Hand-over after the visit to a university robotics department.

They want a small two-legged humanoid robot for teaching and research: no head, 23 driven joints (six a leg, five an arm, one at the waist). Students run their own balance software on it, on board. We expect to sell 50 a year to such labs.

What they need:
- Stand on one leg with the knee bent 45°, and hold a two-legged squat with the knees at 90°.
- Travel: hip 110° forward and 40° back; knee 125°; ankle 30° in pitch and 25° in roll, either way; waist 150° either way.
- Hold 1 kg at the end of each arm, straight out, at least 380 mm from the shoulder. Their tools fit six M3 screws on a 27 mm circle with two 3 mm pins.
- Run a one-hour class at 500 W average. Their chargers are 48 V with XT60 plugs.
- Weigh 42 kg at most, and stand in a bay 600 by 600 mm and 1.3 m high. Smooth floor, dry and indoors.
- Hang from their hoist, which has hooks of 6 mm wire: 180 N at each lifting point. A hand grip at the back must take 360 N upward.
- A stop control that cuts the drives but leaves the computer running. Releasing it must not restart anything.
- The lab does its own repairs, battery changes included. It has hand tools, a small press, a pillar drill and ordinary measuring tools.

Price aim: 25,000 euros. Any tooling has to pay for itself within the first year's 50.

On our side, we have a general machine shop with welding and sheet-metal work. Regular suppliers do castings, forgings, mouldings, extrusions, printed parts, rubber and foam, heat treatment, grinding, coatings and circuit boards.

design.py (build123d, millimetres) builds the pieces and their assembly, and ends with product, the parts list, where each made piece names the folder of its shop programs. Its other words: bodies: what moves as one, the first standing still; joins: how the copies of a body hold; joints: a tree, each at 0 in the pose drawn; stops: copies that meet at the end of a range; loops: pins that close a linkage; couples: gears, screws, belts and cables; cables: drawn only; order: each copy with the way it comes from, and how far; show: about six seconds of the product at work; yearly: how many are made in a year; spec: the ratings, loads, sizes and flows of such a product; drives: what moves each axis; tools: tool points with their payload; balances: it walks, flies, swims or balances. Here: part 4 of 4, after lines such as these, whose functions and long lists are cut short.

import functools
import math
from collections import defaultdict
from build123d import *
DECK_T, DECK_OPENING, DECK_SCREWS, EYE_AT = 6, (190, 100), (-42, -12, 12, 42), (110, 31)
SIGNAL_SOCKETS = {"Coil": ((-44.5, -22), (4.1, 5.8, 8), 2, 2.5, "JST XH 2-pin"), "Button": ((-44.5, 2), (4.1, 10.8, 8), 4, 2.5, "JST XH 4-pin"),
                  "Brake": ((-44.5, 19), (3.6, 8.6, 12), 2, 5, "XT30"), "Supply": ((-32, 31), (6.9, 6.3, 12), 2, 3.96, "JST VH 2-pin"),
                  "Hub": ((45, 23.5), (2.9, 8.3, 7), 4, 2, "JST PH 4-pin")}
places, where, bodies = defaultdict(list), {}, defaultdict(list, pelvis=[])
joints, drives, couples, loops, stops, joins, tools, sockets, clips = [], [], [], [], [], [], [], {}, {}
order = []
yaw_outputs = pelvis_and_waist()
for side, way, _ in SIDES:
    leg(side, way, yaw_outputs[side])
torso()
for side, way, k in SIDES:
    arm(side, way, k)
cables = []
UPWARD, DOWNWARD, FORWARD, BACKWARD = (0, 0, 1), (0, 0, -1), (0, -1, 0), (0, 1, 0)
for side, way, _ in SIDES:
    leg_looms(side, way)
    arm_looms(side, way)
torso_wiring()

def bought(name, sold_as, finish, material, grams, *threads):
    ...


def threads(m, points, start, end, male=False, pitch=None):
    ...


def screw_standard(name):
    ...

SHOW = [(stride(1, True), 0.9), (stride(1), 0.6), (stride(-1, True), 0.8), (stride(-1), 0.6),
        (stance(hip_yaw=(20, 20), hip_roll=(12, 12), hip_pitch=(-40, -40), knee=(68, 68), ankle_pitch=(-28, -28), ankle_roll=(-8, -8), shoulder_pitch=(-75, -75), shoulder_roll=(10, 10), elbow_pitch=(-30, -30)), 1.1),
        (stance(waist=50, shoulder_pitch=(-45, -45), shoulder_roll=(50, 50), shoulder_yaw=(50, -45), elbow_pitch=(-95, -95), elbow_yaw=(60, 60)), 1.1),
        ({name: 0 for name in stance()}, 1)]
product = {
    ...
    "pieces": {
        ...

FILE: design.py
        **bought("Large plug", "XT30 (2+2) power and CAN plug with moulded hood, 15 A lasting, 30 A peak", "#e8a420 plastic", "PA6", 2),
        **bought("Small plug", "XT30 (2+2) slim power and CAN plug with moulded hood, 15 A lasting, 30 A peak", "black plastic", "PA6", 2),
        **bought("Main plug", "XT90 plug, 45 A lasting, 90 A peak", "#f2c218 plastic", "PA6", 8),
        **bought("Charging plug", "XT60 plug, 30 A lasting, 60 A peak", "#f2c218 plastic", "PA6", 4),
        **bought("USB plug", "USB-A plug, angled upward, moulded on its lead", "black plastic", "PVC", 5),
        **{k: v for name, (*_, kind) in SIGNAL_SOCKETS.items() for part in ("socket", "plug") for k, v in bought(f"{name} {part}", f"{kind} {part}", "white plastic", "PA6", 0.6).items()},
        **bought("Bus socket", "XT30 (2+2) board socket, 15 A lasting, 30 A peak", "#f2c218 plastic", "PA6", 2),
        **bought("Main socket", "XT90 board socket, 45 A lasting, 90 A peak", "#f2c218 plastic", "PA6", 8),
        **bought("Eye bolt", "eye bolt M4, stainless", "stainless steel", "stainless steel 304", 4, threads(4, [(0, 0)], 0, -DECK_T - 1, True)),
        **bought("Cable clip", "nylon P-clip cable clamp, 17 mm, for M4", "black plastic", "PA6", 2),
        **bought("Loom clip", "nylon P-clip cable clamp, 8 mm, for M3", "black plastic", "PA6", 0.6),
        **bought("Cable tie", "cable tie 100 x 3.6, the charging lead's strain relief", "black plastic", "PA6", 0.4),
        "Dowel": {"bought": "ISO2338 3x8"},
        "Frame dowel": {"bought": "ISO2338 4x12"},
        **{name: {"bought": screw_standard(name), "finish": "blackened steel"} for name in places if name.startswith("Screw")},
    },
    "bodies": bodies,
    "joins": joins,
    "joints": joints,
    "stops": stops,
    "loops": loops,
    "couples": couples,
    "drives": drives,
    "tools": tools,
    "balances": True,
    "cables": cables,
    "order": order,
    "show": [{"move": move, "seconds": seconds} for move, seconds in SHOW],
    "spec": {
        "grams": 33760,
        "volts": 48,
        "loads": [{"on": "Handle-1", "newtons": 360, "way": UPWARD}, {"on": "Eye bolt-1", "newtons": 180, "way": UPWARD},
                  *[{"joint": drive["joint"], "newton_metres": drive["peak"]} for drive in drives if drive["joint"].startswith("left")]],
    },
}
